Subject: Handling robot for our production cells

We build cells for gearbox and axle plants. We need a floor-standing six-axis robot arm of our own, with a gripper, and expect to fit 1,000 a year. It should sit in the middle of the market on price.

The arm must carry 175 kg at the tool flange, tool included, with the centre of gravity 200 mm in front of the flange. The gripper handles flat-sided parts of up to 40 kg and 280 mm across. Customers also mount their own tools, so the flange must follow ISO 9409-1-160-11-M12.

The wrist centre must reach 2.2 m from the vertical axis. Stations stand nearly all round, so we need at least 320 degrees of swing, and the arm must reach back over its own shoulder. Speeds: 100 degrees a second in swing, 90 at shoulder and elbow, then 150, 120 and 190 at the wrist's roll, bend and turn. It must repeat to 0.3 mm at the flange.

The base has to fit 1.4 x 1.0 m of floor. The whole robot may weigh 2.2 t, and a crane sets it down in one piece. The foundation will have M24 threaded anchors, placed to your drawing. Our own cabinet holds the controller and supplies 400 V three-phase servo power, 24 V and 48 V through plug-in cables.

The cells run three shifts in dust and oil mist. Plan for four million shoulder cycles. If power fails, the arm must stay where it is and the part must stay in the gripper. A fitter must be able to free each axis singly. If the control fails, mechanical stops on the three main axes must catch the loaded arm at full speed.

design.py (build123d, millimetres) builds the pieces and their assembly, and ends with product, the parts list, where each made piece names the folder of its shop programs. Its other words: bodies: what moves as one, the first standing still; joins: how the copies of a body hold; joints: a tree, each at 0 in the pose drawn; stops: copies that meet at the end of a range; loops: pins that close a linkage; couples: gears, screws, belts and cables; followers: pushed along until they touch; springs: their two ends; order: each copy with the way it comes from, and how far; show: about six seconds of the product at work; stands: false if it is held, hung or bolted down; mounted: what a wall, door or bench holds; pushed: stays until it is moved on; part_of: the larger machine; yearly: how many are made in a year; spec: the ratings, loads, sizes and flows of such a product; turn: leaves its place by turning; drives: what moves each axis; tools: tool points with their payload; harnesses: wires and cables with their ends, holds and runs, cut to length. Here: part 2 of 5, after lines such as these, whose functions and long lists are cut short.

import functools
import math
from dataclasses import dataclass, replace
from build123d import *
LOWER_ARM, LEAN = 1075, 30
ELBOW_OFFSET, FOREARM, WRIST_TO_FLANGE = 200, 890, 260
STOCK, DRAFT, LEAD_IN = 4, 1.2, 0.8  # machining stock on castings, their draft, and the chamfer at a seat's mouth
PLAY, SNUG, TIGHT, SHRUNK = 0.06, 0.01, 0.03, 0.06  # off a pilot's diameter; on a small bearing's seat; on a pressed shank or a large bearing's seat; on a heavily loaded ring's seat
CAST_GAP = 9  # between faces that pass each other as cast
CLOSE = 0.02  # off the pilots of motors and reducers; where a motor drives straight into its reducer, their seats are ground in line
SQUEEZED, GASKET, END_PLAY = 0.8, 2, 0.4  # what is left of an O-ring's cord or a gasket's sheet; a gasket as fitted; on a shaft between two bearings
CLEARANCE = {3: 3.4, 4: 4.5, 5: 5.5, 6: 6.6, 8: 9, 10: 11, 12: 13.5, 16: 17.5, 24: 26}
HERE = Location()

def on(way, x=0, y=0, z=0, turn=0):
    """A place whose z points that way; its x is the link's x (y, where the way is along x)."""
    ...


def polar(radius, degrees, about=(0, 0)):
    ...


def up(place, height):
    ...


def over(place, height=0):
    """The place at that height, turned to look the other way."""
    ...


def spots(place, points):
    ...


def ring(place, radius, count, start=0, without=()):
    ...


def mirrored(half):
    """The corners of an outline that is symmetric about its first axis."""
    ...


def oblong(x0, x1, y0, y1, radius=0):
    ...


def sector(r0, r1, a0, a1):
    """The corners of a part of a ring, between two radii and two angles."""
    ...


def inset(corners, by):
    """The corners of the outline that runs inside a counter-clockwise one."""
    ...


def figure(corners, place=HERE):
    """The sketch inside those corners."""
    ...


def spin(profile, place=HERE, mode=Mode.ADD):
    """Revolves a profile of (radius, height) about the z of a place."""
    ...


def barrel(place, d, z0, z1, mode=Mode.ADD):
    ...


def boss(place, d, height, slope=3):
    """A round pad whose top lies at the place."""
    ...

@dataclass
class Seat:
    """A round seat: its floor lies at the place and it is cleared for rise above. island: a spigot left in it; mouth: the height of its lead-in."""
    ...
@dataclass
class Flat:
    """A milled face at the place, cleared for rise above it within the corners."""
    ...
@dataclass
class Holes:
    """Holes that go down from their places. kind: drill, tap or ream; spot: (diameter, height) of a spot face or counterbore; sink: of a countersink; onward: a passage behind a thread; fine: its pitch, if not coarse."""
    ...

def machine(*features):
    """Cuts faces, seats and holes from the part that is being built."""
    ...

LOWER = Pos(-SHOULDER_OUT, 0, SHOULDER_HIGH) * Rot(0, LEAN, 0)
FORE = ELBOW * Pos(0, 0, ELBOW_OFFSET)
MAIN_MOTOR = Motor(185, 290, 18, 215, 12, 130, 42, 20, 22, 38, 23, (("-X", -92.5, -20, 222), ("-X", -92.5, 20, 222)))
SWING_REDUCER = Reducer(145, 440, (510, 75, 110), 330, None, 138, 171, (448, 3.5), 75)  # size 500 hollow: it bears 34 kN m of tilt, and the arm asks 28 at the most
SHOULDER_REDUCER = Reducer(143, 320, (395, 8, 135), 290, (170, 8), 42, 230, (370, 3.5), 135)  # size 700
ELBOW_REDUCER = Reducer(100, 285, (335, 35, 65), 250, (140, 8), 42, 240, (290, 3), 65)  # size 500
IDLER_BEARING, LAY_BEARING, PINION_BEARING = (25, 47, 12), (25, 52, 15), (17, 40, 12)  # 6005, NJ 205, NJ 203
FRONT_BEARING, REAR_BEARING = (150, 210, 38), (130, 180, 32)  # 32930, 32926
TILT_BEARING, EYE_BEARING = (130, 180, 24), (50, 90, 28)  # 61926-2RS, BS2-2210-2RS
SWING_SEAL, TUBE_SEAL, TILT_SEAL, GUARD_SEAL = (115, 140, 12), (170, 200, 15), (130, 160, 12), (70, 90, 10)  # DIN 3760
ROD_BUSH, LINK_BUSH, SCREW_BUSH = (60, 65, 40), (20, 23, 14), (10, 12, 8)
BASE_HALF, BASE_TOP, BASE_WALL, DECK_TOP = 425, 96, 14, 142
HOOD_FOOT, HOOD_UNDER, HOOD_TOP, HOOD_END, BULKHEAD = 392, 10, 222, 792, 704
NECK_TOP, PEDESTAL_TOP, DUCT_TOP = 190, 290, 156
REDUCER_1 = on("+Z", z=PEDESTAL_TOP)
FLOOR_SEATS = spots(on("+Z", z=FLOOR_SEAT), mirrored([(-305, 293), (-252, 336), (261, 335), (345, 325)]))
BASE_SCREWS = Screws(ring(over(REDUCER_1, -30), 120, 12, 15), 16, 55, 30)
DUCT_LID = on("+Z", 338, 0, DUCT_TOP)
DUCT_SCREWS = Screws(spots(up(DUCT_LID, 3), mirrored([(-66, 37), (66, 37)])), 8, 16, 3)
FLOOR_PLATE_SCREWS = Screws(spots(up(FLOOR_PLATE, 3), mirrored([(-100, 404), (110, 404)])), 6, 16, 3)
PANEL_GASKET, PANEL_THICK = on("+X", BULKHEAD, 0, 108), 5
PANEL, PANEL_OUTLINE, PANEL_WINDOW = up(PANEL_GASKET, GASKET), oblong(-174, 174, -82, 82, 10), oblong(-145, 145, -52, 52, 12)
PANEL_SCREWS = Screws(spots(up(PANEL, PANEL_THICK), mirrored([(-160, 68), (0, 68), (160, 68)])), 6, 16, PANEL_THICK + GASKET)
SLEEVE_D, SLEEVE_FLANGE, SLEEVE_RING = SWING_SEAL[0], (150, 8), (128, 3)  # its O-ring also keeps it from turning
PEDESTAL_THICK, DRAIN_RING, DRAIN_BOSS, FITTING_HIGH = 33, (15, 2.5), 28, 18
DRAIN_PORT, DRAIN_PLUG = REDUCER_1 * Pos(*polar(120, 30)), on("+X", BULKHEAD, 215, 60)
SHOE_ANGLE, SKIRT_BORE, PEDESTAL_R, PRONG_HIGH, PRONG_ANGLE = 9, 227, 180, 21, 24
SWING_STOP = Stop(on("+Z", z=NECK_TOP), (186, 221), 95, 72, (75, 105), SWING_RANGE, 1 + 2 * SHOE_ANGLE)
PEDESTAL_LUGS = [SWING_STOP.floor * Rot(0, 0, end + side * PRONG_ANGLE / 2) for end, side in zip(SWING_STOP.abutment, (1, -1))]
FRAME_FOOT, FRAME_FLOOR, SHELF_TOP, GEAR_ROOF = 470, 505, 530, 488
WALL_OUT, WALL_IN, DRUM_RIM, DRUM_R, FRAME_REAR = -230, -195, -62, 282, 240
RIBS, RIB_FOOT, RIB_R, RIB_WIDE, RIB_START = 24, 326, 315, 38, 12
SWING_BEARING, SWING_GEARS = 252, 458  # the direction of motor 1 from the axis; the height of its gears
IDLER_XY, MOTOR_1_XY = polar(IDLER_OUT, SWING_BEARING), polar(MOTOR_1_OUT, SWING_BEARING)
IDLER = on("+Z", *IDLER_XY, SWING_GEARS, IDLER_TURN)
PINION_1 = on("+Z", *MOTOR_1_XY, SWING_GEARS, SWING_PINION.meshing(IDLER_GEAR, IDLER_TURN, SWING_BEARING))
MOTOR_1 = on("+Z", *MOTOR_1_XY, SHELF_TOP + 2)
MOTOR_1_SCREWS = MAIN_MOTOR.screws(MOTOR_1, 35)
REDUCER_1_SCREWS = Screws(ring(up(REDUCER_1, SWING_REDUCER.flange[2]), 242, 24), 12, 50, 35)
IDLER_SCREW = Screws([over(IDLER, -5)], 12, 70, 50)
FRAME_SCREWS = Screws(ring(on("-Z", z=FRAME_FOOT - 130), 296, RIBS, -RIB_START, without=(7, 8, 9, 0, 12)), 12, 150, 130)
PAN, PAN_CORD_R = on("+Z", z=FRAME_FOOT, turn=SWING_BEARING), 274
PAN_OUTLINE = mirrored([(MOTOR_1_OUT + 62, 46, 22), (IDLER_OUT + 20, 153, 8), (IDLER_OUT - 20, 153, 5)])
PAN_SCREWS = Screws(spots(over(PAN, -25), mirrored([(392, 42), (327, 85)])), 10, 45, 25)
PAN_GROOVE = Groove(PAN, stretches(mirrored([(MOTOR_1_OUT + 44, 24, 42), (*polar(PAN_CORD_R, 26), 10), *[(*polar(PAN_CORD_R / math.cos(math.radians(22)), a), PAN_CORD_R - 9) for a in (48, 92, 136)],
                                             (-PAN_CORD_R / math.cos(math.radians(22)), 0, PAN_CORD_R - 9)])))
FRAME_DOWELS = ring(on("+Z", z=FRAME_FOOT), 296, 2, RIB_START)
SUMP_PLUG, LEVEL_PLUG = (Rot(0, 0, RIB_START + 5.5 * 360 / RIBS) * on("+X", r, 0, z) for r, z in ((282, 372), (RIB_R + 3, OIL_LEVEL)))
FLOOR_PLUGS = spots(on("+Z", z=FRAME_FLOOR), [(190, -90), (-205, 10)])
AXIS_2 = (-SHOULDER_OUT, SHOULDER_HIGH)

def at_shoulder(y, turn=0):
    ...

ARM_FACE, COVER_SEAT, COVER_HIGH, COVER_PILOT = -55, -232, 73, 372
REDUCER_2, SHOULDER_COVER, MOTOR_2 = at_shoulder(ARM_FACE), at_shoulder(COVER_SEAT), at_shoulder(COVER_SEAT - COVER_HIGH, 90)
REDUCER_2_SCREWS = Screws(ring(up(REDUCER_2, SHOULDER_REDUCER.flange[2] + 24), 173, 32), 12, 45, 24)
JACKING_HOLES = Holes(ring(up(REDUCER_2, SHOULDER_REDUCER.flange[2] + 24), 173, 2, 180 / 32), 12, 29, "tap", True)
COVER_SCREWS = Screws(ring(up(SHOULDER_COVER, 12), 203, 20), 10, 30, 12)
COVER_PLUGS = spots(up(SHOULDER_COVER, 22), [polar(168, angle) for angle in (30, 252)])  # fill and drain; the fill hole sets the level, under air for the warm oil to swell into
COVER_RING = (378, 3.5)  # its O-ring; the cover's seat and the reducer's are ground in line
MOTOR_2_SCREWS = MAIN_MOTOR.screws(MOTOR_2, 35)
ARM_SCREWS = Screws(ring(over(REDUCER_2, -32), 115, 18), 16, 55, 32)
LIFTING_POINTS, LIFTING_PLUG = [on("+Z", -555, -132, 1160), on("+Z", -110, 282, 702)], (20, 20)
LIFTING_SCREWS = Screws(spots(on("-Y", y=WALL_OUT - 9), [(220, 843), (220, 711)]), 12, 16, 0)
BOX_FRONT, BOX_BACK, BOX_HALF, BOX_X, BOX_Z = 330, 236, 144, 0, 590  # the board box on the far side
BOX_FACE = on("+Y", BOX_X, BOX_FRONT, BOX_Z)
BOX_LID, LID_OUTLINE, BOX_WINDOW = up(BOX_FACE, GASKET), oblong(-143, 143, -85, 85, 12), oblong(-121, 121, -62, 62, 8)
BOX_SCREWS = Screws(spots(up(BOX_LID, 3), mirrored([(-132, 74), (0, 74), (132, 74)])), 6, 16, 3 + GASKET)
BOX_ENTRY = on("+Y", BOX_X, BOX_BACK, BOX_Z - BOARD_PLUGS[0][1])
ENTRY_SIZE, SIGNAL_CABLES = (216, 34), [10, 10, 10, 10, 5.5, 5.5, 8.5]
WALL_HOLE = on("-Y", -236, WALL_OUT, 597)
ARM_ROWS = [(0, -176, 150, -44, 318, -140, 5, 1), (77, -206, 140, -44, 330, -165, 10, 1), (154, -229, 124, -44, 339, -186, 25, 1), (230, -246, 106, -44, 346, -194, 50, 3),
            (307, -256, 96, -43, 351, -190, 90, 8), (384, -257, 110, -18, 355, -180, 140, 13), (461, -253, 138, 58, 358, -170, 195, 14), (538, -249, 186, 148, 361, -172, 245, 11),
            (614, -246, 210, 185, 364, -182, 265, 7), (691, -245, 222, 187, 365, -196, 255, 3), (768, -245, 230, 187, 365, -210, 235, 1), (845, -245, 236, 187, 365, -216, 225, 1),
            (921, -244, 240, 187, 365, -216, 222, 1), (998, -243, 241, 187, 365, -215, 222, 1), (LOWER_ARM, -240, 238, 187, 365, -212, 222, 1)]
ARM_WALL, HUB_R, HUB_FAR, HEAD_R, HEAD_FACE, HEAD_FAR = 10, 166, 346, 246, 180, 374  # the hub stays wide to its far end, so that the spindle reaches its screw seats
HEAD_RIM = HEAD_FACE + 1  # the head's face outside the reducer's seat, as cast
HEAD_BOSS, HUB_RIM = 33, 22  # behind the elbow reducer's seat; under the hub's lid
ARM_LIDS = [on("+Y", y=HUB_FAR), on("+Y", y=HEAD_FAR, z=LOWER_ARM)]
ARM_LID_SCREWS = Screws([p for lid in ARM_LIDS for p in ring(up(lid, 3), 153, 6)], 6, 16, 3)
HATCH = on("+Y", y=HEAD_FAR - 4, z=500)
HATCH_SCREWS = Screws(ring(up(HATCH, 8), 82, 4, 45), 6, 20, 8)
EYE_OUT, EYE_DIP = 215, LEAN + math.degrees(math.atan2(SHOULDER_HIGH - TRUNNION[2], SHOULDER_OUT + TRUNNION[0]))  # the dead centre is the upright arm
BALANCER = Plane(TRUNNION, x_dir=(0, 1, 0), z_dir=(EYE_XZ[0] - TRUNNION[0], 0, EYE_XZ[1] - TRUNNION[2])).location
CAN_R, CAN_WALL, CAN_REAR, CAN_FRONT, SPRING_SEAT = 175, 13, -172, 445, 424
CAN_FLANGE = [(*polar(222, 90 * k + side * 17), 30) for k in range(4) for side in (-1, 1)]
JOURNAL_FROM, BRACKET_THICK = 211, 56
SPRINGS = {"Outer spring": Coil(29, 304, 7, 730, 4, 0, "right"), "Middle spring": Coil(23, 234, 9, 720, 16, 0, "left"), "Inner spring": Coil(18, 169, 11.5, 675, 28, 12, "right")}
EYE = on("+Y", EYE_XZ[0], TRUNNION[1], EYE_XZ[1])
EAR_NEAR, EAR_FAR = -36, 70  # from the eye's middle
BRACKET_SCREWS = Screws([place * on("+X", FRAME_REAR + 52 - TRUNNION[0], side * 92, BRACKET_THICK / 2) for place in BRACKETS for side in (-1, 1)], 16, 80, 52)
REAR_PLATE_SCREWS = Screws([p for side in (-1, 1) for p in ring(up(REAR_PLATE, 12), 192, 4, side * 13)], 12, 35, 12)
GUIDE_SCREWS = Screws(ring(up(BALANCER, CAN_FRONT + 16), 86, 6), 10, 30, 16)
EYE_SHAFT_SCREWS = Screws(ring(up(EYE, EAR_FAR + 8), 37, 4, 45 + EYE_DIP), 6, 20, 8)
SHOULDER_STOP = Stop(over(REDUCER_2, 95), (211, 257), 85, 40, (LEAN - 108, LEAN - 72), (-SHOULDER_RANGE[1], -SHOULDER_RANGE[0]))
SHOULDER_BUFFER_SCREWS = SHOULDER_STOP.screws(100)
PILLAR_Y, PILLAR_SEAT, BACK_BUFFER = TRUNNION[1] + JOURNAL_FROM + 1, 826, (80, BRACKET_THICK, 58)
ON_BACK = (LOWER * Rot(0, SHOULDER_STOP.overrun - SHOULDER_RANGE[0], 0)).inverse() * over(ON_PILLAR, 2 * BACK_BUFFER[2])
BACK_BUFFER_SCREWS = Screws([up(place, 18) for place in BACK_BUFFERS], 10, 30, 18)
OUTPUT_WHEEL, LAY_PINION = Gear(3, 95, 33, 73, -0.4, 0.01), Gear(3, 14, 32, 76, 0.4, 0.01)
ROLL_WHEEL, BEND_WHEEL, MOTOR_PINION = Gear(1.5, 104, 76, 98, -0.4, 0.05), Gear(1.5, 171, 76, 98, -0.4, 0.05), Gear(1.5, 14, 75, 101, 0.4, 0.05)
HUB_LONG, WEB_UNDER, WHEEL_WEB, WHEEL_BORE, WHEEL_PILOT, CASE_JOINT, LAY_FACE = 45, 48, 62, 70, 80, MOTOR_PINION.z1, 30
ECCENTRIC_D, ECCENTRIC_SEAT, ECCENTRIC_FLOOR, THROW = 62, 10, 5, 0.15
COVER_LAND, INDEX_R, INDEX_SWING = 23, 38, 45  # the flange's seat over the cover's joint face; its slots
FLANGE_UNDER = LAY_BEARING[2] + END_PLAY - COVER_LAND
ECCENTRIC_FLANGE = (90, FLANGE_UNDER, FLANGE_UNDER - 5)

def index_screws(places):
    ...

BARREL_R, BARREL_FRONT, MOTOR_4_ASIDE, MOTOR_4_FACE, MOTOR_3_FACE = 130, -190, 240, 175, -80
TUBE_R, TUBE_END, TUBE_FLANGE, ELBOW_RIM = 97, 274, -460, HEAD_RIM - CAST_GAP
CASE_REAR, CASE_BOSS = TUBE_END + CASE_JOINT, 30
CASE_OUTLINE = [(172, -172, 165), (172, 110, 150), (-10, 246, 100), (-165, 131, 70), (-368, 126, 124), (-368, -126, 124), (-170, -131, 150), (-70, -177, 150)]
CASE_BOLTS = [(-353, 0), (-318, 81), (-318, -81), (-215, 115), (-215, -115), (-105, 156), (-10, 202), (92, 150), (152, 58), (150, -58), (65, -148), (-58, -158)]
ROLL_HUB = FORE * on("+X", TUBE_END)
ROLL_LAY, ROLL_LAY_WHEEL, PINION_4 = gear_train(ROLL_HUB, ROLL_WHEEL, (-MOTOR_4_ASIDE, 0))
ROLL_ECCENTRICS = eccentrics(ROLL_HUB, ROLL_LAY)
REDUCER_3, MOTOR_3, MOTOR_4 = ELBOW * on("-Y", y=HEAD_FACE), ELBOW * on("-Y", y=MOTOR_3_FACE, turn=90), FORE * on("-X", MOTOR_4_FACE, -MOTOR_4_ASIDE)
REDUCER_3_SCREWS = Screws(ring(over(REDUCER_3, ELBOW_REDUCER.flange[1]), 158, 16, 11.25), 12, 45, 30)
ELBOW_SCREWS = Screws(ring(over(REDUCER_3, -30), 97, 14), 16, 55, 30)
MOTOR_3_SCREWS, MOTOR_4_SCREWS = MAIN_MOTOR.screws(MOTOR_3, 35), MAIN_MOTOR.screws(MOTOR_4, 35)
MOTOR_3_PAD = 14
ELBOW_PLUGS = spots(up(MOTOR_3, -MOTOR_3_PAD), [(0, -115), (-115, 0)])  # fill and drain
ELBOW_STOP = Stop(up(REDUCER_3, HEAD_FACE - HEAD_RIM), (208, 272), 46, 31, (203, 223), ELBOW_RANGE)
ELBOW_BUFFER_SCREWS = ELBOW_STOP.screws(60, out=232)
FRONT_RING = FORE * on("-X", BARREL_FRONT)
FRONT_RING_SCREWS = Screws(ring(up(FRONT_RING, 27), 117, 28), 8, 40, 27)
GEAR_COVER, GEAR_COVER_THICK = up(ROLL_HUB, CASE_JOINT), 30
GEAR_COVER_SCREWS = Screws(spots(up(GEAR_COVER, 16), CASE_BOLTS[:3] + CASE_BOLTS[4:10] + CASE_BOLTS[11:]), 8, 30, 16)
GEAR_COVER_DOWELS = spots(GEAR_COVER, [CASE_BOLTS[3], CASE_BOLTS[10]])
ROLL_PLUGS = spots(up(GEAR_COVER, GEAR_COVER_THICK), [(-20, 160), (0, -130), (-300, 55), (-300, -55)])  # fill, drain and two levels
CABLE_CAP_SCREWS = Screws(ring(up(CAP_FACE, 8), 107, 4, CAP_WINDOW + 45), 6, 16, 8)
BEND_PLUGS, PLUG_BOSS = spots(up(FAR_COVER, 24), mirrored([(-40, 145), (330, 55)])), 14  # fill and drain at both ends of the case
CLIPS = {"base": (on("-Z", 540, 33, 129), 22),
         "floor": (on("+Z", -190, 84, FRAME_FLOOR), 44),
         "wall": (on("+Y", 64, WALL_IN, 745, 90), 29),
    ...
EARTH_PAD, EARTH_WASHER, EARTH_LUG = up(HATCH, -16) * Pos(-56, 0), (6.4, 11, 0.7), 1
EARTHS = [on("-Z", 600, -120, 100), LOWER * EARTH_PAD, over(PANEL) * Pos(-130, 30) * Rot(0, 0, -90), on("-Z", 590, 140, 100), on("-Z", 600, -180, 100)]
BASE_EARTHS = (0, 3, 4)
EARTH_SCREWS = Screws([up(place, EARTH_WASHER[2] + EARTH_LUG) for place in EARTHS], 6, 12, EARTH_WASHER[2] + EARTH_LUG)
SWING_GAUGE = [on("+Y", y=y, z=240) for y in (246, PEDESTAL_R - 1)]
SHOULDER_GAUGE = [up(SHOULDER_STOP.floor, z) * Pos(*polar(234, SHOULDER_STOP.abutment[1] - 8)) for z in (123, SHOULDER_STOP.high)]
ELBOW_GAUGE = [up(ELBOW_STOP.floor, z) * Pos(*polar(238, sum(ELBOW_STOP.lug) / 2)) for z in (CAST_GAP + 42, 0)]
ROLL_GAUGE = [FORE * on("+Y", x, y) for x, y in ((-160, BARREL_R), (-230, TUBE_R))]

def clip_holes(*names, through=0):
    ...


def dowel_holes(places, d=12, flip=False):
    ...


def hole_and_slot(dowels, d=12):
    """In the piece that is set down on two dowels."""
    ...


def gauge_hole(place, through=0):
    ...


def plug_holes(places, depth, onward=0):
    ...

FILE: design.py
def clamp_holes(places, depth):
    """For the screws that draw a casting down on the machine's plate"""
    return Holes(places, CLEARANCE[6], depth, through=True)


def inside(link, *features):
    """Features that are placed in the robot, seen from a link's or a piece's own frame."""
    return [f.within(link) if isinstance(f, Holes) else replace(f, place=link.inverse() * f.place) for f in features]


# ================================================================ base
def base_plan(less):
    return mirrored([(HOOD_END + 30, BASE_HALF - less), (-325 + 0.68 * less, BASE_HALF - less, 210 - less), (-492 + 1.07 * less, 0, 560 - less)])


def deck(less):
    """The ramp that rises to the hood, notched for the rear floor bolts."""
    with BuildPart() as part:
        plan = mirrored([(470, 226 - less), (322 - less, 244 - less, 60), (165 - less, 352 - less, 40), (146 - less, 414 - less, 14), (-175, 414 - less)])
        extrude(figure(plan, on("+Z", z=BASE_TOP - 6 - less)), DECK_TOP - BASE_TOP + 6, taper=10)
        extrude(figure([(-230, BASE_TOP - 8 - less), (135, DECK_TOP - less), (135, 200), (-230, 200)], on("-Y")), BASE_HALF, both=True, mode=Mode.SUBTRACT)
    return part.part


@functools.cache
def base_body():
    with BuildPart() as part:
        extrude(figure(base_plan(0), on("+Z", z=-STOCK)), HOOD_TOP + 10, taper=DRAFT)
        side = [(-500, -STOCK), (730, -STOCK), (HOOD_END, HOOD_TOP, 16), (460, HOOD_TOP, 20), (HOOD_FOOT + 3, BASE_TOP, 14), (-500, BASE_TOP)]
        extrude(figure(side, on("-Y")), 450, both=True, mode=Mode.INTERSECT)
        fillet([e for e in part.edges() if e.center().Z > 0 and abs(e.center().Y) > 400 and e.center().X > 500], 13)
        edge = extrude(figure(base_plan(-5), on("+Z", z=BASE_TOP - 14)), 15, taper=45, mode=Mode.PRIVATE)
        add(extrude(figure(oblong(-520, HOOD_FOOT - 12, -450, 450), on("+Z", z=BASE_TOP - 13)), 13, mode=Mode.PRIVATE) - edge, mode=Mode.SUBTRACT)  # the bevel round the foot
        extrude(figure(oblong(HOOD_FOOT, 800, -10, HOOD_UNDER - STOCK), on("-Y")), 450, both=True, mode=Mode.SUBTRACT)
        add(deck(0))
        spin([(0, 90), (398, 90), (398, BASE_TOP - 1), (244, 124, 10), (243, 156, 4), (237, 158), (236.5, 174, 3), (232, 176), (231.5, NECK_TOP, 5), (PEDESTAL_R, NECK_TOP, 5),
              (177, PEDESTAL_TOP + 5 + STOCK), (0, PEDESTAL_TOP + 5 + STOCK)])
        extrude(figure(oblong(225, 440, -54, 54, 8), on("+Z", z=130)), DUCT_TOP - 130, taper=5)
        extrude(figure(oblong(-426, -322, -36, 36, 6), on("+Z", z=90)), 20, taper=8)  # pad
        prong = sector(PEDESTAL_R - 10, SKIRT_BORE - CAST_GAP, -PRONG_ANGLE / 2, PRONG_ANGLE / 2)
        for lug in PEDESTAL_LUGS:
            extrude(figure(prong, up(lug, -1)), PRONG_HIGH + 1)
            extrude(figure(prong, up(lug, PEDESTAL_TOP - NECK_TOP)), -PRONG_HIGH)
        for side in (-1, 1):
            pocket = [(-440, side * 238, 10), (-290, side * 250, 60), (-195, side * 320, 60), (-150, side * 450, 10), (-440, side * 450, 10)]
            extrude(figure(pocket, on("+Z", z=87)), 40, taper=-12, mode=Mode.SUBTRACT)
    return part.part


@functools.cache
def base_room():
    with BuildPart() as part:
        extrude(figure(base_plan(BASE_WALL), on("+Z", z=-STOCK - 1)), HOOD_TOP, taper=DRAFT)
        side = [(-500, -10), (800, -10), (800, HOOD_TOP - BASE_WALL), (468, HOOD_TOP - BASE_WALL, 12), (402, 76, 20), (-500, 76)]
        extrude(figure(side, on("-Y")), 450, both=True, mode=Mode.INTERSECT)
        add(deck(17))
        spin([(0, 70), (300, 70), (300, 96), (222, 108, 20), (216, NECK_TOP - 17, 8), (162, NECK_TOP - 17, 14), (159, PEDESTAL_TOP - PEDESTAL_THICK, 10),
              (52, PEDESTAL_TOP - PEDESTAL_THICK), (52, 305), (0, 305)])
        extrude(figure(oblong(-430, 430, -10, 230), on("+X", BULKHEAD - BASE_WALL)), BASE_WALL, mode=Mode.SUBTRACT)
        extrude(figure(PANEL_WINDOW, up(PANEL_GASKET, 1)), -BASE_WALL - 2)
        for place in FLOOR_SEATS:
            barrel(place, 60, -90, 40, Mode.SUBTRACT)
        for place in FLOOR_PLATE_SCREWS.places:
            barrel(place, 24, -35, 20, Mode.SUBTRACT)
        for angle in (52, 90, 132, 180, 228, 270, 308):
            extrude(figure([(215, 112), (290, 25), (560, 25), (560, 140), (215, 140)], Rot(0, 0, angle) * on("-Y")), 6, both=True, mode=Mode.SUBTRACT)
        barrel(CLIPS["base"][0], 22, -90, 0, Mode.SUBTRACT)
        for k in BASE_EARTHS:
            barrel(EARTHS[k], 22, -120, STOCK, Mode.SUBTRACT)
        barrel(DRAIN_PLUG, 30, -DRAIN_BOSS, -1, Mode.SUBTRACT)
        extrude(figure(oblong(-52, 52, -26, 26, 10), up(DUCT_LID, 1)), -50)
    return part.part


BASE_BELOW = [Flat(on("-Z"), oblong(-560, 500, -530, 530)), Flat(on("-Z", z=HOOD_UNDER), oblong(HOOD_FOOT - 2, 850, -530, 530), 16),
              BASE_SCREWS.clear(spot=5), FLOOR_PLATE_SCREWS.tapped(), clip_holes("base"), *[Seat(EARTHS[k], 30, 5) for k in BASE_EARTHS], EARTH_SCREWS.tapped().only(*BASE_EARTHS)]
BASE_ABOVE = [Flat(up(REDUCER_1, 5), oblong(-280, 280, -280, 280)), Seat(REDUCER_1, SWING_REDUCER.carrier, 5, 5),
              Seat(up(REDUCER_1, -SLEEVE_FLANGE[1]), SLEEVE_FLANGE[0], SLEEVE_FLANGE[1], SLEEVE_FLANGE[1]), Seat(up(REDUCER_1, -35), 112, 27, 27)]
BASE_SEATS = [Seat(place, 46, 20) for place in FLOOR_SEATS]
BASE_JIG = [DUCT_SCREWS.tapped(through=34), PANEL_SCREWS.tapped(through=BASE_WALL + 1), plug_holes([DRAIN_PORT], PEDESTAL_THICK + 1), plug_holes([DRAIN_PLUG], DRAIN_BOSS + 1),
            gauge_hole(SWING_GAUGE[1]), Holes([up(place, 17) for place in FLOOR_SEATS], 25, 102, through=True)]
BASE_CLAMPS = clamp_holes(ring(REDUCER_1, 143, 6), PEDESTAL_THICK + 1)


def make_base():
    with BuildPart() as part:
        add(base_body())
        add(base_room(), mode=Mode.SUBTRACT)
        machine(*BASE_BELOW, *BASE_ABOVE, *BASE_SEATS, *BASE_JIG, BASE_CLAMPS)
    return part.part


# ================================================================ swing housing
@functools.cache
def swing_housing_body():
    top = FRAME_FOOT + STOCK
    with BuildPart() as part:
        spin([(0, NECK_TOP + 7), (236, NECK_TOP + 7, 6), (241, 222, 40), (261, 298, 30), (262, 318, 4), (281, RIB_FOOT + 6, 6), (284, top), (0, top)])
        for k in range(RIBS):
            extrude(figure(oblong(268, RIB_R + 3, -RIB_WIDE / 2 - 2, RIB_WIDE / 2 + 2, 8), Rot(0, 0, RIB_START + 360 * k / RIBS) * on("-Z", z=top)), top - RIB_FOOT, taper=DRAFT)
        extrude(figure(PAN_OUTLINE, over(PAN, STOCK)), 31, taper=3)
        extrude(figure(oblong(230, 268, -26, 26, 5), Rot(0, 0, -38) * on("-Z", z=RIB_FOOT + 6)), 78, taper=DRAFT)  # block on the skirt
    return part.part


@functools.cache
def swing_housing_room():
    ledge, bore = PEDESTAL_TOP + SWING_REDUCER.flange[1] + STOCK, SWING_REDUCER.case / 2 - STOCK
    with BuildPart() as part:
        spin([(0, NECK_TOP), (SKIRT_BORE, NECK_TOP), (SKIRT_BORE + 1, 268, 10), (247, 296, 20), (247, 336, 5), (bore, 336), (bore, ledge), (268, ledge, 8),
              (270, FRAME_FOOT - 28, 10), (264, FRAME_FOOT - 12, 10), (264, FRAME_FOOT + 6), (0, FRAME_FOOT + 6)])
        under = PRONG_HIGH + CAST_GAP
        extrude(figure(sector(PEDESTAL_R + CAST_GAP, 260, *SWING_STOP.lug), up(SWING_STOP.floor, under)), PEDESTAL_TOP - NECK_TOP - 2 * under, mode=Mode.SUBTRACT)
    return part.part


SWING_ABOVE = [Flat(on("+Z", z=FRAME_FOOT), oblong(-430, 430, -500, 430)), Seat(up(REDUCER_1, SWING_REDUCER.flange[1]), SWING_REDUCER.flange[0] + 6, 6),
               Seat(up(REDUCER_1, 44), SWING_REDUCER.case + 1.5 * PLAY, 31, 31), Seat(up(IDLER, -5), 204, 18), Seat(up(PINION_1, -5), 72, 18),
               REDUCER_1_SCREWS.tapped(), dowel_holes(FRAME_DOWELS), PAN_GROOVE]
SWING_BELOW = [FRAME_SCREWS.clear(spot=15), PAN_SCREWS.clear(spot=3)]
SWING_JIG = [plug_holes([SUMP_PLUG], 26), gauge_hole(SWING_GAUGE[0], 58)]
SWING_CLAMPS = clamp_holes([end for place in FRAME_DOWELS for end in (up(place, STOCK), over(place, RIB_FOOT - FRAME_FOOT))], 76)  # the dowels are knocked out through them


def make_swing_housing():
    with BuildPart() as part:
        add(swing_housing_body())
        add(swing_housing_room(), mode=Mode.SUBTRACT)
        machine(*SWING_ABOVE, *SWING_BELOW, *SWING_JIG, SWING_CLAMPS)
    return part.part


# ================================================================ frame
DRUM_FRONT = [(*polar(DRUM_R / math.cos(math.radians(30)), angle, AXIS_2), DRUM_R - 0.5) for angle in (73, 133, 193)]
WALL_OUTLINE = [*DRUM_FRONT, (-480, FRAME_FOOT - STOCK), (FRAME_REAR + STOCK, FRAME_FOOT - STOCK), (FRAME_REAR + STOCK, 932, 22), (172, 924, 50), (122, 888, 70),
                (-70, 880, 130), (-160, 1042, 55), (-248, 1045, 14)]
# A closed box and a rib along the bolt circle tie the drum to the turntable
BELLY_WALL, RIB_THICK = 16, 22
BELLY = [*DRUM_FRONT, (-480, FRAME_FOOT - STOCK), (-110, FRAME_FOOT - STOCK), (*polar(DRUM_R / math.cos(math.radians(16)), 27, AXIS_2), DRUM_R - 0.5)]
BELLY_ROOMS = [[(-606, 624, 8), (-472, 486, 14), (-320, 486, 14), (-320, 642, 8), (-466, 576, 270)],
               [(-298, FRAME_FLOOR, 12), (-134, FRAME_FLOOR, 12), (-197, 828, 8), (-226, 738, 150), (-298, 660, 12)]]
BELLY_WINDOW, CORE_WINDOW = on("+X", -140, -142, 580), on("+Y", -420, DRUM_RIM, 542)
FRONT_RIB = [(DRUM_RIM - BELLY_WALL, FRAME_FOOT), (112, FRAME_FOOT), (112, FRAME_FLOOR - 3), (-45, 655, 30), (DRUM_RIM - BELLY_WALL, 655)]
SHELF_POCKETS = [[(-395, -250, 12), (-385, -415, 95), (-225, -418, 12), (-225, -250, 12)], [(10, -335, 12), (10, -412, 12), (220, -410, 12), (220, -255, 12)]]


@functools.cache
def frame_body():
    foot = FRAME_FOOT - STOCK
    with BuildPart() as part:
        extrude(figure(WALL_OUTLINE, on("-Y", y=WALL_IN)), WALL_IN - WALL_OUT)
        fillet([e for e in part.edges().group_by(Axis.Y)[0] if e.center().Z > FRAME_FOOT], 11)
        extrude(figure(BELLY, on("-Y", y=DRUM_RIM)), DRUM_RIM - WALL_IN)
        with BuildPart():
            section = [(RIB_R - RIB_THICK - 3, FRAME_FLOOR - 5), (RIB_R + 1, FRAME_FLOOR - 5), (RIB_R - 2.5, 670), (RIB_R - RIB_THICK + 0.5, 670)]
            revolve(figure(section, Rot(0, 0, 150) * Plane.XZ.location), Axis.Z, 50)
            extrude(figure(FRONT_RIB, on("+X")), -400, mode=Mode.INTERSECT)
        boss(up(SHOULDER_COVER, STOCK), 452, 10, 20)
        bump = [(*polar(r, a), size) for r, a, size in ((268, 96, 0), (298, 103, 20), (300, 117, 40), (268, 130, 0))]
        extrude(figure(bump, at_shoulder(-105)), 55)  # pad
        spin([(0, foot), (RIB_R + 3.5, foot), (RIB_R + 2.5, FRAME_FLOOR), (0, FRAME_FLOOR)])
        with BuildPart() as shelf:
            extrude(figure([(-420, WALL_OUT + 5), (-412, -440, 120), (FRAME_REAR, -428, 26), (FRAME_REAR, WALL_OUT + 5)], on("+Z", z=foot)), SHELF_TOP - foot, taper=DRAFT)
            extrude(figure([(-450, 516), (-290, 516, 20), (-268, SHELF_TOP, 20), (300, SHELF_TOP), (300, 560), (-450, 560)], on("-Y")), 500, mode=Mode.SUBTRACT)
            fillet([e for e in shelf.edges() if e.bounding_box().min.Z > 510 and e.bounding_box().max.Y < -400], 9)
        extrude(figure(oblong(-94, 94, -94, 85, 8), up(MOTOR_1, STOCK - 12)), 12, taper=DRAFT)
        extrude(figure([(60, SHELF_TOP - 5), (130, 545, 60), (185, 592, 16), (215, SHELF_TOP - 5)], on("-Y", y=WALL_OUT + 5)), 20)  # gusset
        extrude(figure(oblong(150, FRAME_REAR + STOCK, foot, 900, 0), on("-Y", y=WALL_OUT + BRACKET_THICK + 2)), 30)
        boss(on("-Y", -196, WALL_OUT - 11, 978), 80, 20, 8)  # low enough for the cutter of the motor pad to pass
        extrude(figure(oblong(20, 56, 797, 833, 5), on("-Y", y=WALL_OUT + 2)), 7, taper=10)
        band = [(105, WALL_OUT + 3), (160, WALL_OUT - 9, 60), (FRAME_REAR + STOCK, WALL_OUT - 9, 8), (FRAME_REAR + STOCK, WALL_OUT + 14), (105, WALL_OUT + 14)]
        with BuildPart():
            extrude(figure(band, on("+Z", z=foot)), 460)
            extrude(figure([(WALL_OUT - 10, foot), (WALL_OUT - 10, 868, 20), (WALL_OUT + 15, 890), (WALL_OUT + 15, foot)], on("+X")), 300, mode=Mode.INTERSECT)
        extrude(figure(oblong(-144, FRAME_REAR + STOCK, 150, PILLAR_Y + BRACKET_THICK), on("+Z", z=foot)), FRAME_FLOOR - foot)  # from here on the far side
        extrude(figure([(130, FRAME_FLOOR), (FRAME_REAR + STOCK, FRAME_FLOOR), (FRAME_REAR + STOCK, 900, 10), (196, 900, 14), (174, PILLAR_SEAT, 8), (24, PILLAR_SEAT, 3),
                        (24, PILLAR_SEAT - 26, 20), (110, 665)], on("-Y", y=PILLAR_Y + BRACKET_THICK)), BRACKET_THICK)
        boss(up(LIFTING_POINTS[1], STOCK), 54, 34)
        extrude(figure(oblong(-BOX_HALF, BOX_HALF, -86, 90, 12), up(BOX_FACE, STOCK)), BOX_BACK - BOX_FRONT - STOCK)
    return part.part


@functools.cache
def frame_room():
    web = SHOULDER_REDUCER.flange[2]
    with BuildPart() as part:
        spin([(0, 0), (266, 0), (264, web + 14, 12), (214, web + 14, 6), (206, web - STOCK), (156, web - STOCK), (156, web + 28), (182, web + 28), (182, 190), (0, 190)], REDUCER_2)
        first, last = SHOULDER_STOP.abutment
        for angles, high in (((first - 9, first), 0), ((first, first + 14), SHOULDER_STOP.high), ((last - 14, last), SHOULDER_STOP.high), ((last, last + 9), 0)):
            extrude(figure(sector(208, 275, *angles), up(SHOULDER_STOP.floor, high)), -high - 60, mode=Mode.SUBTRACT)
        for corners in BELLY_ROOMS:
            with BuildPart() as room:
                extrude(figure(corners, on("-Y", y=DRUM_RIM - BELLY_WALL)), DRUM_RIM - WALL_OUT - BELLY_WALL - RIB_THICK)
                fillet(room.edges().group_by(Axis.Y)[0] + room.edges().group_by(Axis.Y)[-1], 6)
        extrude(figure(oblong(-38, 38, -42, 42, 30), BELLY_WINDOW), 22, both=True)
        barrel(CORE_WINDOW, 64, -BELLY_WALL - 5, 5)
        spin([(0, 460), (262, 460), (258, GEAR_ROOF - STOCK, 8), (56, GEAR_ROOF - STOCK), (56, FRAME_FLOOR + 5), (0, FRAME_FLOOR + 5)])
        for corners in SHELF_POCKETS:
            extrude(figure(corners, on("+Z", z=460)), 40)
        extrude(figure(BOX_WINDOW, up(BOX_FACE, 10)), BOX_BACK - BOX_FRONT + 2)
        extrude(figure(oblong(-ENTRY_SIZE[0] / 2, ENTRY_SIZE[0] / 2, -ENTRY_SIZE[1] / 2, ENTRY_SIZE[1] / 2, 12), up(BOX_ENTRY, -5)), 25)
        extrude(figure(oblong(160, 222, 525, 665, 15), on("-Y", y=PILLAR_Y + BRACKET_THICK + 5)), 42)
        spin([(0, 2), (46, 2), (38, -8), (38, 6 - RIB_THICK), (46, -2 - RIB_THICK), (0, -2 - RIB_THICK)], WALL_HOLE)
    return part.part

FRAME_BELOW = [Flat(on("-Z", z=FRAME_FOOT), oblong(-600, 430, -430, 540)), Seat(on("-Z", z=GEAR_ROOF), 296, 18), Seat(on("-Z", *IDLER_XY, GEAR_ROOF - 5), 204, 14),
               Seat(on("-Z", *IDLER_XY, GEAR_ROOF), 204, 6, island=32), Seat(on("-Z", *IDLER_XY, SWING_GEARS + 45), IDLER_BEARING[0], 20, 20),
               Seat(on("-Z", z=GEAR_ROOF + SWING_SEAL[2]), SWING_SEAL[1], SWING_SEAL[2], SWING_SEAL[2]), Seat(on("-Z", z=FRAME_FLOOR + 1), 120, 7),
               Seat(over(MOTOR_1, STOCK + 1), 72, 68), FRAME_SCREWS.tapped(), PAN_SCREWS.tapped(), IDLER_SCREW.tapped(), *hole_and_slot(FRAME_DOWELS)]
FRAME_ABOVE = [Flat(MOTOR_1, oblong(-155, 155, -200, 86)), Seat(up(MOTOR_1, -6), MAIN_MOTOR.pilot + PLAY, 6, 6)]
FRAME_NEAR = [Seat(SHOULDER_COVER, 470, 5), Seat(up(SHOULDER_COVER, -18), COVER_PILOT, 18, 18), Flat(on("-Y", y=WALL_OUT + BRACKET_THICK + 3), oblong(FRAME_REAR, 300, 660, 980, 10), 70),
              REDUCER_2_SCREWS.clear(past=5), JACKING_HOLES, COVER_SCREWS.tapped(), LIFTING_SCREWS.tapped()]
FRAME_DRUM = [Seat(over(REDUCER_2, SHOULDER_REDUCER.flange[2]), 402, 5), Seat(over(REDUCER_2, SHOULDER_REDUCER.flange[2] + 25), SHOULDER_REDUCER.case, 25, 25)]
FRAME_FAR = [Flat(BOX_FACE, oblong(-250, 250, -190, 190)), Flat(on("+Y", y=PILLAR_Y - 1), oblong(FRAME_REAR, 300, -940, -660, 10), 58), BOX_SCREWS.tapped()]
FRAME_TOP = [Seat(place, 62, 13) for place in LIFTING_POINTS]
FRAME_JIG = [plug_holes(FLOOR_PLUGS, 23), Holes([on("-Y", 38, WALL_OUT - 5, 815)], 12, 42, "tap", True), clip_holes("wall", "floor", "box"),
             Holes(LIFTING_POINTS[:1], LIFTING_PLUG[0], 31, "tap", True), Holes(LIFTING_POINTS[1:], LIFTING_PLUG[0], 32, "tap"),
             BRACKET_SCREWS.tapped(), MOTOR_1_SCREWS.tapped(), Holes([on("-Y", -137, -435, 498), on("-Y", 75, -431, 498)], 16, 12, "tap"),
             plug_holes([LEVEL_PLUG], 16, onward=44), SHOULDER_BUFFER_SCREWS.tapped(), BACK_BUFFER_SCREWS.tapped().only(0), gauge_hole(SHOULDER_GAUGE[1])]
FRAME_CLAMPS = clamp_holes(ring(on("+Z", z=FRAME_FLOOR), 303, RIBS, RIB_START + 180 / RIBS), FRAME_FLOOR - FRAME_FOOT + 1).only(0, 9, 21)


def make_frame():
    with BuildPart() as part:
        add(frame_body())
        add(frame_room(), mode=Mode.SUBTRACT)
        machine(*FRAME_BELOW, *FRAME_ABOVE, *FRAME_NEAR, *FRAME_DRUM, *FRAME_FAR, *FRAME_TOP, *FRAME_JIG, FRAME_CLAMPS)
    return part.part


# ================================================================ shoulder cover
@functools.cache
def shoulder_cover_body():
    with BuildPart() as part:
        spin([(0, -4 - STOCK), (220, -4 - STOCK), (219, 14, 3), (191, 14, 3), (189, 22, 4), (146, 22, 30), (112, 44), (0, 44)])
        extrude(figure(oblong(-106, 106, -106, 106, 30), on("+Z", z=15)), COVER_HIGH + STOCK - 15, taper=8)
    return part.part


@functools.cache
def shoulder_cover_room():
    with BuildPart() as part:
        spin([(0, -10), (176, -10), (175, 6, 3), (140, 6, 30), (90, 34, 10), (86, 56, 6), (61, 56), (60, COVER_HIGH + 6), (0, COVER_HIGH + 6)])
    return part.part


COVER_BELOW = [Flat(on("-Z", z=-4), oblong(-320, 320, -320, 320)), Seat(on("-Z"), 470, 5, island=COVER_PILOT - CLOSE),
               Seat(on("-Z", z=2.8), COVER_RING[0] + 9, 3, island=COVER_RING[0] - 1)]
COVER_ABOVE = [Flat(on("+Z", z=COVER_HIGH), oblong(-200, 200, -200, 200)), Seat(on("+Z", z=54), MAIN_MOTOR.pilot, 19, 19),
               *inside(SHOULDER_COVER, COVER_SCREWS.clear(spot=3), MOTOR_2_SCREWS.tapped())]
COVER_JIG = inside(SHOULDER_COVER, plug_holes(COVER_PLUGS, 18))


def make_shoulder_cover():
    with BuildPart() as part:
        add(shoulder_cover_body())
        add(shoulder_cover_room(), mode=Mode.SUBTRACT)
        machine(*COVER_BELOW, *COVER_ABOVE, *COVER_JIG)
    return part.part


# ================================================================ lower arm
ARM_EYE = LOWER.inverse() * EYE
LEDGE_MIDDLE = LOWER.inverse() * ELBOW_STOP.floor * Rot(0, 0, sum(ELBOW_STOP.abutment) / 2)
EYE_POCKET = [(-69, -70, 5), (80, -70, 5), (80, 190, 5), (-135, 190, 5), (-69, 50, 40)]
ELBOW_RECESS, RECESS_FACE, RECESS_DEEP = [(-165, 905, 16), (-94, 792, 24), (-14, 775, 60), (112, 812, 20), (112, 880, 16)], on("-Y", y=HEAD_RIM + 3), 23


def arm_sections(wall):
    """The arm's sections, crowned from the parting at x = 0; with a wall, those of the room inside."""
    sections = []
    for k, (z, front, rear, near, far, crease, cheek, scoop) in enumerate(ARM_ROWS):
        below, above = ARM_ROWS[max(k - 1, 0)], ARM_ROWS[min(k + 1, len(ARM_ROWS) - 1)]
        thick = wall * math.hypot(1, (above[3] - below[3]) / (above[0] - below[0]))
        front, rear, near, far, crease, cheek = front + wall, rear - wall, near + thick, far - wall, crease + 0.6 * wall, cheek + 0.6 * thick
        facet = complex(crease - front, near - 0.03 * crease - cheek)
        hollow = complex(front, cheek) + facet * (0.5 + 1j * scoop / abs(facet))
        corners = [(0, near, 400), (rear, near + 0.03 * rear, 28 - wall), (rear, far - 0.03 * rear, 44 - wall), (0, far, 400),
                   (front, far + 0.03 * front, 40 - wall), (front, cheek, 30 - wall), (hollow.real, hollow.imag, abs(facet) * (abs(facet) - 32) / (5 * scoop)), (crease, near - 0.03 * crease, 20 - wall)]
        sections.append(figure(corners, on("+Z", z=z)))
    return sections


@functools.cache
def lower_arm_body():
    with BuildPart() as part:
        loft(arm_sections(0))
        loft([figure(ELBOW_RECESS, RECESS_FACE), figure(inset(ELBOW_RECESS, 12), up(RECESS_FACE, -RECESS_DEEP))], mode=Mode.SUBTRACT)
        extrude(figure(oblong(-48, 48, -36, 36, 10), ON_BACK), 30, taper=-30, mode=Mode.SUBTRACT)
        spin([(0, ARM_FACE - STOCK), (152, ARM_FACE - STOCK), (158, -52), (268, -52, 6), (268, -30, 8), (HUB_R, -22, 14), (HUB_R, HUB_FAR + STOCK), (0, HUB_FAR + STOCK)], on("+Y"))
        spin([(0, HEAD_FACE - STOCK), (140, HEAD_FACE - STOCK), (146, HEAD_RIM), (HEAD_R, HEAD_RIM), (HEAD_R, HEAD_FAR - 4, 36), (168, HEAD_FAR - 4),
              (164, HEAD_FAR + STOCK), (0, HEAD_FAR + STOCK)], on("+Y", z=LOWER_ARM))
        boss(up(HATCH, STOCK), 188, 24, 10)
        extrude(figure(EYE_POCKET, up(ARM_EYE, EAR_NEAR - 2) * Rot(0, 0, EYE_DIP)), 77, mode=Mode.SUBTRACT)
        ear = [(-105, -70), (52, -58, 50), (52, 58, 50), (-105, 70)]  # the balancer's clevis
        extrude(figure(ear, up(ARM_EYE, EAR_NEAR - 2) * Rot(0, 0, EYE_DIP)), -47)
        barrel(ARM_EYE, 59, EAR_NEAR - 3, EAR_NEAR + 3)
        extrude(figure(ear, up(ARM_EYE, EAR_FAR + 3) * Rot(0, 0, EYE_DIP)), -38)
        lip = [(*polar(r, a + LEAN), size) for r, a, size in ((296, 52, 6), (346, 52, 16), (368, 72, 300), (346, 92, 16), (296, 92, 6), (314, 72, 260))]
        extrude(figure(lip, on("-Y", y=-25)), 55, taper=4)
        extrude(figure(sector(*SHOULDER_STOP.radii, *SHOULDER_STOP.lug), LOWER.inverse() * up(SHOULDER_STOP.floor, 5)), 100)  # stop lug
        ledge = HEAD_RIM - BARREL_R - CAST_GAP
        extrude(figure(sector(ELBOW_STOP.radii[0] + 3, ELBOW_STOP.radii[1], *ELBOW_STOP.abutment), LOWER.inverse() * up(ELBOW_STOP.floor, ledge)), -ledge - 18)  # the ledge under the elbow
    return part.part


@functools.cache
def lower_arm_room():
    with BuildPart() as part:
        loft(arm_sections(ARM_WALL))
        barrel(on("+Y"), 2 * (HUB_R - 8), -60, -20, Mode.SUBTRACT)
        extrude(figure(inset(ELBOW_RECESS, -ARM_WALL), RECESS_FACE), -RECESS_DEEP - ARM_WALL, mode=Mode.SUBTRACT)
        for k in (-1, 0, 1):  # the lip is cored out between two ribs
            extrude(figure(oblong(307, 335, -28, 28, 8), on("-Y", y=-15, turn=LEAN + 72 + 12 * k)), 53, taper=3)
        spin([(0, HEAD_RIM + 22), (HEAD_R - 13, HEAD_RIM + 22, 10), (HEAD_R - 13, HEAD_FAR - 16, 24), (0, HEAD_FAR - 16)], on("+Y", z=LOWER_ARM))
        barrel(on("+Y", z=LOWER_ARM), 260, HEAD_FACE, HEAD_FACE + HEAD_BOSS, Mode.SUBTRACT)
        extrude(figure(oblong(0, HEAD_R + 20, -22, 22), LEDGE_MIDDLE), HEAD_RIM - HEAD_FACE - HEAD_BOSS, mode=Mode.SUBTRACT)  # a rib, through which the ledge's riser feeds that boss
        for place in [*ELBOW_BUFFER_SCREWS.tapped().places, ELBOW_GAUGE[1]]:
            barrel(LOWER.inverse() * place, 24, -30, 0, Mode.SUBTRACT)
        barrel(ARM_LIDS[0], 326, -HUB_RIM, 0, Mode.SUBTRACT)
        extrude(figure(oblong(-250, 250, -60, 360)), ARM_WALL, both=True, mode=Mode.SUBTRACT)
        barrel(ARM_LIDS[1], 326, -24, 0, Mode.SUBTRACT)
        barrel(HATCH, 190, -26, 0, Mode.SUBTRACT)
        extrude(figure(oblong(-66, 66, -54, 54, 14), up(ON_BACK, -24)), 50, taper=-30, mode=Mode.SUBTRACT)
        for z, x in ((505, 100), (550, 120)):  # ribs behind the back buffer
            extrude(figure(oblong(x, 250, z, z + 14, 4), on("-Y", y=370)), 290, mode=Mode.SUBTRACT)
        extrude(figure(oblong(-60, 20, 226, 242, 4), on("+X")), 260, both=True, mode=Mode.SUBTRACT)  # rib behind the stop lug
        spin([(0, -65), (81, -65), (81, -20), (HUB_R - 14, -20, 10), (HUB_R - 14, HUB_FAR - HUB_RIM, 8), (142, HUB_FAR - HUB_RIM), (142, HUB_FAR + 10), (0, HUB_FAR + 10)], on("+Y"))
        extrude(figure(inset(EYE_POCKET, -11), up(ARM_EYE, EAR_NEAR - 28) * Rot(0, 0, EYE_DIP)), 114, mode=Mode.SUBTRACT)
        barrel(on("+Y", z=LOWER_ARM), 132, HEAD_FACE - 10, HEAD_FACE + 40)
        barrel(ARM_LIDS[1], 284, -40, 10)
        barrel(ARM_EYE, EYE_BEARING[0] - 6, EAR_NEAR - 60, 0)
        barrel(ARM_EYE, 54, -1, EAR_FAR + 10)
        barrel(HATCH, 140, -40, 10)
        extrude(figure(oblong(-24, 12, -12, 12, 10), up(EARTH_PAD, 2)), -12, mode=Mode.SUBTRACT)
    return part.part


ARM_NEAR = inside(LOWER, Seat(REDUCER_2, 320, 5), Seat(up(REDUCER_2, -36), SHOULDER_REDUCER.spigot[0], 36, 36),
                  Seat(REDUCER_3, ELBOW_REDUCER.case + 15, 5), Seat(up(REDUCER_3, -34), ELBOW_REDUCER.spigot[0], 34, 34),
                  Seat(over(EYE, EAR_NEAR + STOCK), EYE_BEARING[0], 60, 60))
ARM_FAR = [Seat(ARM_LIDS[0], 340, 5), Seat(ARM_LIDS[1], 390, 5), Seat(HATCH, 200, 5), ARM_LID_SCREWS.tapped(), HATCH_SCREWS.tapped(),
           *inside(LOWER, Seat(up(EYE, EAR_FAR), 88, 4), Seat(up(EYE, EAR_NEAR), 60, EAR_FAR - EAR_NEAR, EAR_FAR - EAR_NEAR),
                   ARM_SCREWS.clear(spot=5), ELBOW_SCREWS.clear(spot=5), Seat(EARTHS[1], 27, 3))]
ARM_JIG = inside(LOWER, EYE_SHAFT_SCREWS.tapped(), EARTH_SCREWS.tapped(through=11).only(1), ELBOW_BUFFER_SCREWS.tapped(), BACK_BUFFER_SCREWS.tapped().only(1),
                 gauge_hole(SHOULDER_GAUGE[0], 26), gauge_hole(ELBOW_GAUGE[1]))


def make_lower_arm():
    with BuildPart() as part:
        add(lower_arm_body())
        add(lower_arm_room(), mode=Mode.SUBTRACT)
        machine(*ARM_NEAR, *ARM_FAR, *ARM_JIG)
    return part.part


# ================================================================ balancer housing
@functools.cache
def balancer_housing_body():
    with BuildPart() as part:
        extrude(figure(CAN_FLANGE, on("+Z", z=CAN_REAR - STOCK)), 50)
        fillet(part.edges().group_by(Axis.Z)[-1], 12)
        spin([(0, CAN_REAR), (CAN_R + 7, CAN_REAR), (CAN_R + 7, -127), (CAN_R, -116, 12), (CAN_R, CAN_FRONT - 4, 30), (108, CAN_FRONT - 4), (104, CAN_FRONT + STOCK), (0, CAN_FRONT + STOCK)])
        for way in ("+X", "-X"):
            spin([(0, 150), (60, 150), (46, JOURNAL_FROM + STOCK), (34, JOURNAL_FROM + STOCK), (34, JOURNAL_FROM + 40 + STOCK), (0, JOURNAL_FROM + 40 + STOCK)], on(way))
    return part.part


@functools.cache
def balancer_housing_room():
    spigot, step = SPRINGS["Middle spring"].inner_r - 1, SPRING_SEAT - SPRINGS["Inner spring"].front  # the pocket centres the outer spring, the spigot the middle one, the guide the inner one
    with BuildPart() as part:
        spin([(0, CAN_REAR - 10), (CAN_R - CAN_WALL, CAN_REAR - 10), (CAN_R - CAN_WALL, 380, 20), (154, 395, 10), (154, SPRING_SEAT, 1.5),
              (spigot, SPRING_SEAT), (spigot - 1, step, 2), (61, step), (61, CAN_FRONT + 10), (0, CAN_FRONT + 10)])
    return part.part


CAN_BEHIND = [Flat(on("-Z", z=CAN_REAR), oblong(-330, 330, -330, 330)), REAR_PLATE_SCREWS.tapped().within(BALANCER)]
CAN_AHEAD = [Seat(on("+Z", z=CAN_FRONT), 220, 5), Seat(on("+Z", z=CAN_FRONT - 34), 130, 34, 34), GUIDE_SCREWS.tapped().within(BALANCER)]
CAN_SIDES = [[Seat(up(on(way), JOURNAL_FROM + 40), 80, 5), Seat(up(on(way), JOURNAL_FROM), 108, 41, island=ROD_BUSH[0] - PLAY)] for way in ("+X", "-X")]


def make_balancer_housing():
    with BuildPart() as part:
        add(balancer_housing_body())
        add(balancer_housing_room(), mode=Mode.SUBTRACT)
        machine(*CAN_BEHIND, *CAN_AHEAD, *CAN_SIDES[0], *CAN_SIDES[1])
    return part.part


# ================================================================ arm housing
ELBOW_HUB = on("+Y", z=-ELBOW_OFFSET)
HUB_PROFILE = [(0, MOTOR_3_FACE + MOTOR_3_PAD), (140, MOTOR_3_FACE + MOTOR_3_PAD, 6), (166, -56, 14), (205, -4, 20), (201, ELBOW_RIM, 4), (0, ELBOW_RIM)]


@functools.cache
def arm_housing_body():
    with BuildPart() as part:
        extrude(figure(CASE_OUTLINE, on("+X", 245)), CASE_REAR + STOCK - 245)
        fillet(part.edges().group_by(Axis.X)[0], 16)
        barrel(ELBOW_HUB, 2 * (ELBOW_STOP.radii[1] + CAST_GAP), HEAD_RIM - ELBOW_STOP.high - CAST_GAP, HEAD_RIM, Mode.SUBTRACT)  # the way past the elbow's buffers
        with BuildPart() as lobe:
            extrude(figure([(0, 128), (-366, 124, 122), (-366, -124, 122), (0, -128)], on("+X", 203)), 70)
            fillet([e for e in lobe.edges().group_by(Axis.X)[0] if e.center().Y < -1], 12)
        extrude(figure(oblong(-95, 95, -95, 95, 18), on("+X", MOTOR_4_FACE - STOCK, -MOTOR_4_ASIDE)), 40)
        barrel(on("+X"), 2 * BARREL_R, BARREL_FRONT - STOCK, 270)
        spin(HUB_PROFILE, ELBOW_HUB)
        extrude(figure(oblong(-98, 98, -98, 98, 18), FORE.inverse() * up(MOTOR_3, -MOTOR_3_PAD - STOCK)), MOTOR_3_PAD + 2 * STOCK, taper=DRAFT)
        lug, tip = on("-Y", y=ELBOW_RIM, z=-ELBOW_OFFSET, turn=ELBOW_STOP.lug[0]), ELBOW_STOP.radii[1]  # the stop lug, with a gusset to the reducer's seat
        revolve(figure([(190, 0), (tip, 0, 3), (tip, 42, 3), (230, 42, 6), (196, 105)], lug * Plane.XZ.location), lug.z_axis, ELBOW_STOP.lug[1] - ELBOW_STOP.lug[0])
        extrude(figure([(-186, -60), (-232, -110, 20), (-236, -262, 14), (-150, -330), (-120, -200)], on("-Y", y=100)), 18)  # web from the hub to the barrel
        extrude(figure([(90, -56), (182, -112, 60), (206, -235), (222, -235), (222, -40), (90, -40)], on("+Z", z=104)), 12)  # rib from the barrel to the gear case
        for name in ("barrel", "crest", "spine"):
            boss(FORE.inverse() * CLIPS[name][0], 30, 10, 55)
    return part.part


@functools.cache
def arm_housing_room():
    lay = FORE.inverse() * ROLL_ECCENTRICS[0]
    with BuildPart() as part:
        spin(oblong(0, BARREL_R - 11, -132, 266, 0), on("+X"))
        spin(HUB_PROFILE, ELBOW_HUB, Mode.SUBTRACT)
        with BuildPart():
            extrude(figure(inset(CASE_OUTLINE, 10), on("+X", 257)), CASE_REAR + 10 - 257)
            barrel(ELBOW_HUB, 2 * (ELBOW_STOP.radii[1] + CAST_GAP + 10), HEAD_RIM - ELBOW_STOP.high - CAST_GAP - 10, HEAD_RIM, Mode.SUBTRACT)  # the wall behind that way
            extrude(figure([(-72, 114), (-355, 113, 111), (-355, -113, 111), (-72, -114)], on("+X", 215)), 50)
            extrude(figure(oblong(-365, -305, -25, 25, 6), on("+X", 210)), 30, mode=Mode.SUBTRACT)  # a rib, through which the motor's pad is fed
            barrel(on("+X"), 2 * BARREL_R, 200, 278, Mode.SUBTRACT)
            barrel(on("+X"), 208, 270, TUBE_END + HUB_LONG + STOCK, Mode.SUBTRACT)
            spin([(0, -87), (44, -87), (44, ECCENTRIC_SEAT + STOCK), (20, ECCENTRIC_SEAT + STOCK), (20, -67), (0, -67)], lay, Mode.SUBTRACT)
            for place in spots(on("+X", CASE_REAR), CASE_BOLTS):
                barrel(place, 28, -CASE_BOSS, 12, Mode.SUBTRACT)
        spin([(0, BARREL_FRONT - 10), (101, BARREL_FRONT - 10), (101, -152), (94, -152), (94, -131), (73, -120), (73, 215), (82, 225), (82, 330), (0, 330)], on("+X"))
        barrel(on("+X", 0, -MOTOR_4_ASIDE), 100, MOTOR_4_FACE - 10, 220)  # narrower than the pilot's seat, so that the pad is as thick at its sides as at its corners
        with BuildPart():
            spin([(0, MOTOR_3_FACE - 10), (61, MOTOR_3_FACE - 10), (61, -50), (128, -50), (158, -42, 10), (192, 2, 14), (191, 83, 8), (148, 83), (144, 90), (138.5, 90), (138.5, 119), (186, 119, 8),
                  (186, ELBOW_RIM + 5), (0, ELBOW_RIM + 5)], ELBOW_HUB)
            spin([(0, -220), (126, -220), (126, -128), (84, -104), (84, 220), (0, 220)], on("+X"), Mode.SUBTRACT)
    return part.part


def eccentric_seat(floor):
    deep = ECCENTRIC_SEAT + ECCENTRIC_FLOOR
    return [Seat(up(floor, ECCENTRIC_SEAT), 92, 6), Seat(up(floor, -ECCENTRIC_FLOOR), ECCENTRIC_D, deep, deep)]


# The bolt bosses are milled back to 5 mm from the wheels' teeth
WHEEL_ROOMS = [Seat(up(place, CASE_JOINT - CASE_BOSS - 1), 2 * math.ceil(gear.tip_r + 5), CASE_BOSS + 2) for place, gear in ((ROLL_HUB, OUTPUT_WHEEL), (ROLL_LAY_WHEEL, ROLL_WHEEL))]
HOUSING_BEHIND = inside(FORE, Flat(GEAR_COVER, oblong(-470, 280, -280, 340)), Seat(up(ROLL_HUB, HUB_LONG), 216, 5),
                        Seat(up(ROLL_HUB, HUB_LONG - REAR_BEARING[2]), REAR_BEARING[1] + PLAY / 2, REAR_BEARING[2], REAR_BEARING[2]), *eccentric_seat(ROLL_ECCENTRICS[0]),
                        *WHEEL_ROOMS, GEAR_COVER_SCREWS.tapped(), dowel_holes(GEAR_COVER_DOWELS, 8))
HOUSING_AHEAD = inside(FORE, Seat(FRONT_RING, 276, 48), Seat(up(FRONT_RING, -FRONT_BEARING[2] - 4), FRONT_BEARING[1] + PLAY / 2, FRONT_BEARING[2] + 4, FRONT_BEARING[2] + 4),
                       Flat(MOTOR_4, oblong(-200, 104, -200, 108)), FRONT_RING_SCREWS.tapped(), Seat(up(MOTOR_4, -8), MAIN_MOTOR.pilot + PLAY, 8, 8), MOTOR_4_SCREWS.tapped())
HOUSING_NEAR = inside(FORE, Flat(MOTOR_3, oblong(-240, 96, -190, 145), 8), Seat(up(MOTOR_3, -8), MAIN_MOTOR.pilot, 8, 8))
HOUSING_FAR = inside(FORE, Seat(over(REDUCER_3, ELBOW_REDUCER.flange[2]), 342, 5), Seat(over(REDUCER_3, 91), ELBOW_REDUCER.case, 26, 26), REDUCER_3_SCREWS.tapped())
HOUSING_JIG = inside(FORE, MOTOR_3_SCREWS.tapped(), plug_holes(ELBOW_PLUGS, 18), replace(clip_holes("barrel", "crest", "spine"), depth=8.5), gauge_hole(ELBOW_GAUGE[0], 43), gauge_hole(ROLL_GAUGE[0]))


def make_arm_housing():
    with BuildPart() as part:
        add(arm_housing_body())
        add(arm_housing_room(), mode=Mode.SUBTRACT)
        machine(*HOUSING_BEHIND, *HOUSING_AHEAD, *HOUSING_NEAR, *HOUSING_FAR, *HOUSING_JIG)
    return part.part


# ================================================================ gear cover and cable cap
@functools.cache
def gear_cover_body():
    with BuildPart() as part:
        extrude(figure(CASE_OUTLINE, on("+Z", z=-STOCK)), GEAR_COVER_THICK + STOCK, taper=3)
        fillet(part.edges().group_by(Axis.Z)[-1], 14)
    return part.part


def cover_room(outline, deep, bosses=(), plugs=()):
    """The hollow of a cast cover, round its bosses (place, diameter) and the lower ones of its plugs."""
    with BuildPart() as part:
        extrude(figure(outline, on("+Z", z=-STOCK - 1)), deep + STOCK + 1, taper=3)
        fillet(part.edges().group_by(Axis.Z)[-1], 5)
        for place, d in bosses:
            spin([(0, -STOCK - 2), (d / 2, -STOCK - 2), (d / 2 + 2, deep + 1), (0, deep + 1)], Pos(place.position.X, place.position.Y), Mode.SUBTRACT)
        for place in plugs:
            spin([(0, -PLUG_BOSS), (13, -PLUG_BOSS), (16, 0), (0, 0)], place, Mode.SUBTRACT)
    return part.part


@functools.cache
def gear_cover_room():
    return cover_room(inset(CASE_OUTLINE, 30), 14, [(HERE, 110), (GEAR_COVER.inverse() * ROLL_LAY, 98), (GEAR_COVER.inverse() * PINION_4, 58)])


def cover_seats(eccentric, pinion):
    """The pinion's roller bearing is tight on its journal, where the load goes round, and slides into the cover with end play."""
    deep = PINION_BEARING[2] + END_PLAY
    return [Seat(up(eccentric, FLANGE_UNDER - 0.5), ECCENTRIC_D, COVER_LAND + 0.5, COVER_LAND + 0.5), Seat(over(pinion, CASE_JOINT + deep), PINION_BEARING[1] + CLOSE, deep, deep),
            Seat(over(pinion, CASE_JOINT + deep + 2), PINION_BEARING[1] - 8, 3)]


def flange_seat(eccentric):
    """On the outside of a cover: the face and threads for an eccentric's flange, and the lead-in for its O-ring."""
    return [Seat(over(eccentric, FLANGE_UNDER), ECCENTRIC_FLANGE[0] + 2, 8), Seat(over(eccentric, FLANGE_UNDER + 2), ECCENTRIC_D, 2, 2), index_screws([eccentric]).tapped()]


GEAR_COVER_BELOW = [Flat(on("-Z"), oblong(-470, 280, -340, 280)), Seat(on("-Z", z=GUARD_SEAL[2]), GUARD_SEAL[1], GUARD_SEAL[2], GUARD_SEAL[2]),
                    *inside(GEAR_COVER, *cover_seats(ROLL_ECCENTRICS[1], PINION_4), *hole_and_slot(GEAR_COVER_DOWELS, 8))]
GEAR_COVER_ABOVE = [Seat(on("+Z", z=GUARD_SEAL[2] - 1), GUARD_SEAL[0] + 4, 24), *inside(GEAR_COVER, GEAR_COVER_SCREWS.clear(spot=15), CABLE_CAP_SCREWS.tapped(), clip_holes("cap"), *flange_seat(ROLL_ECCENTRICS[1]))]
GEAR_COVER_JIG = inside(GEAR_COVER, plug_holes(ROLL_PLUGS, 18))
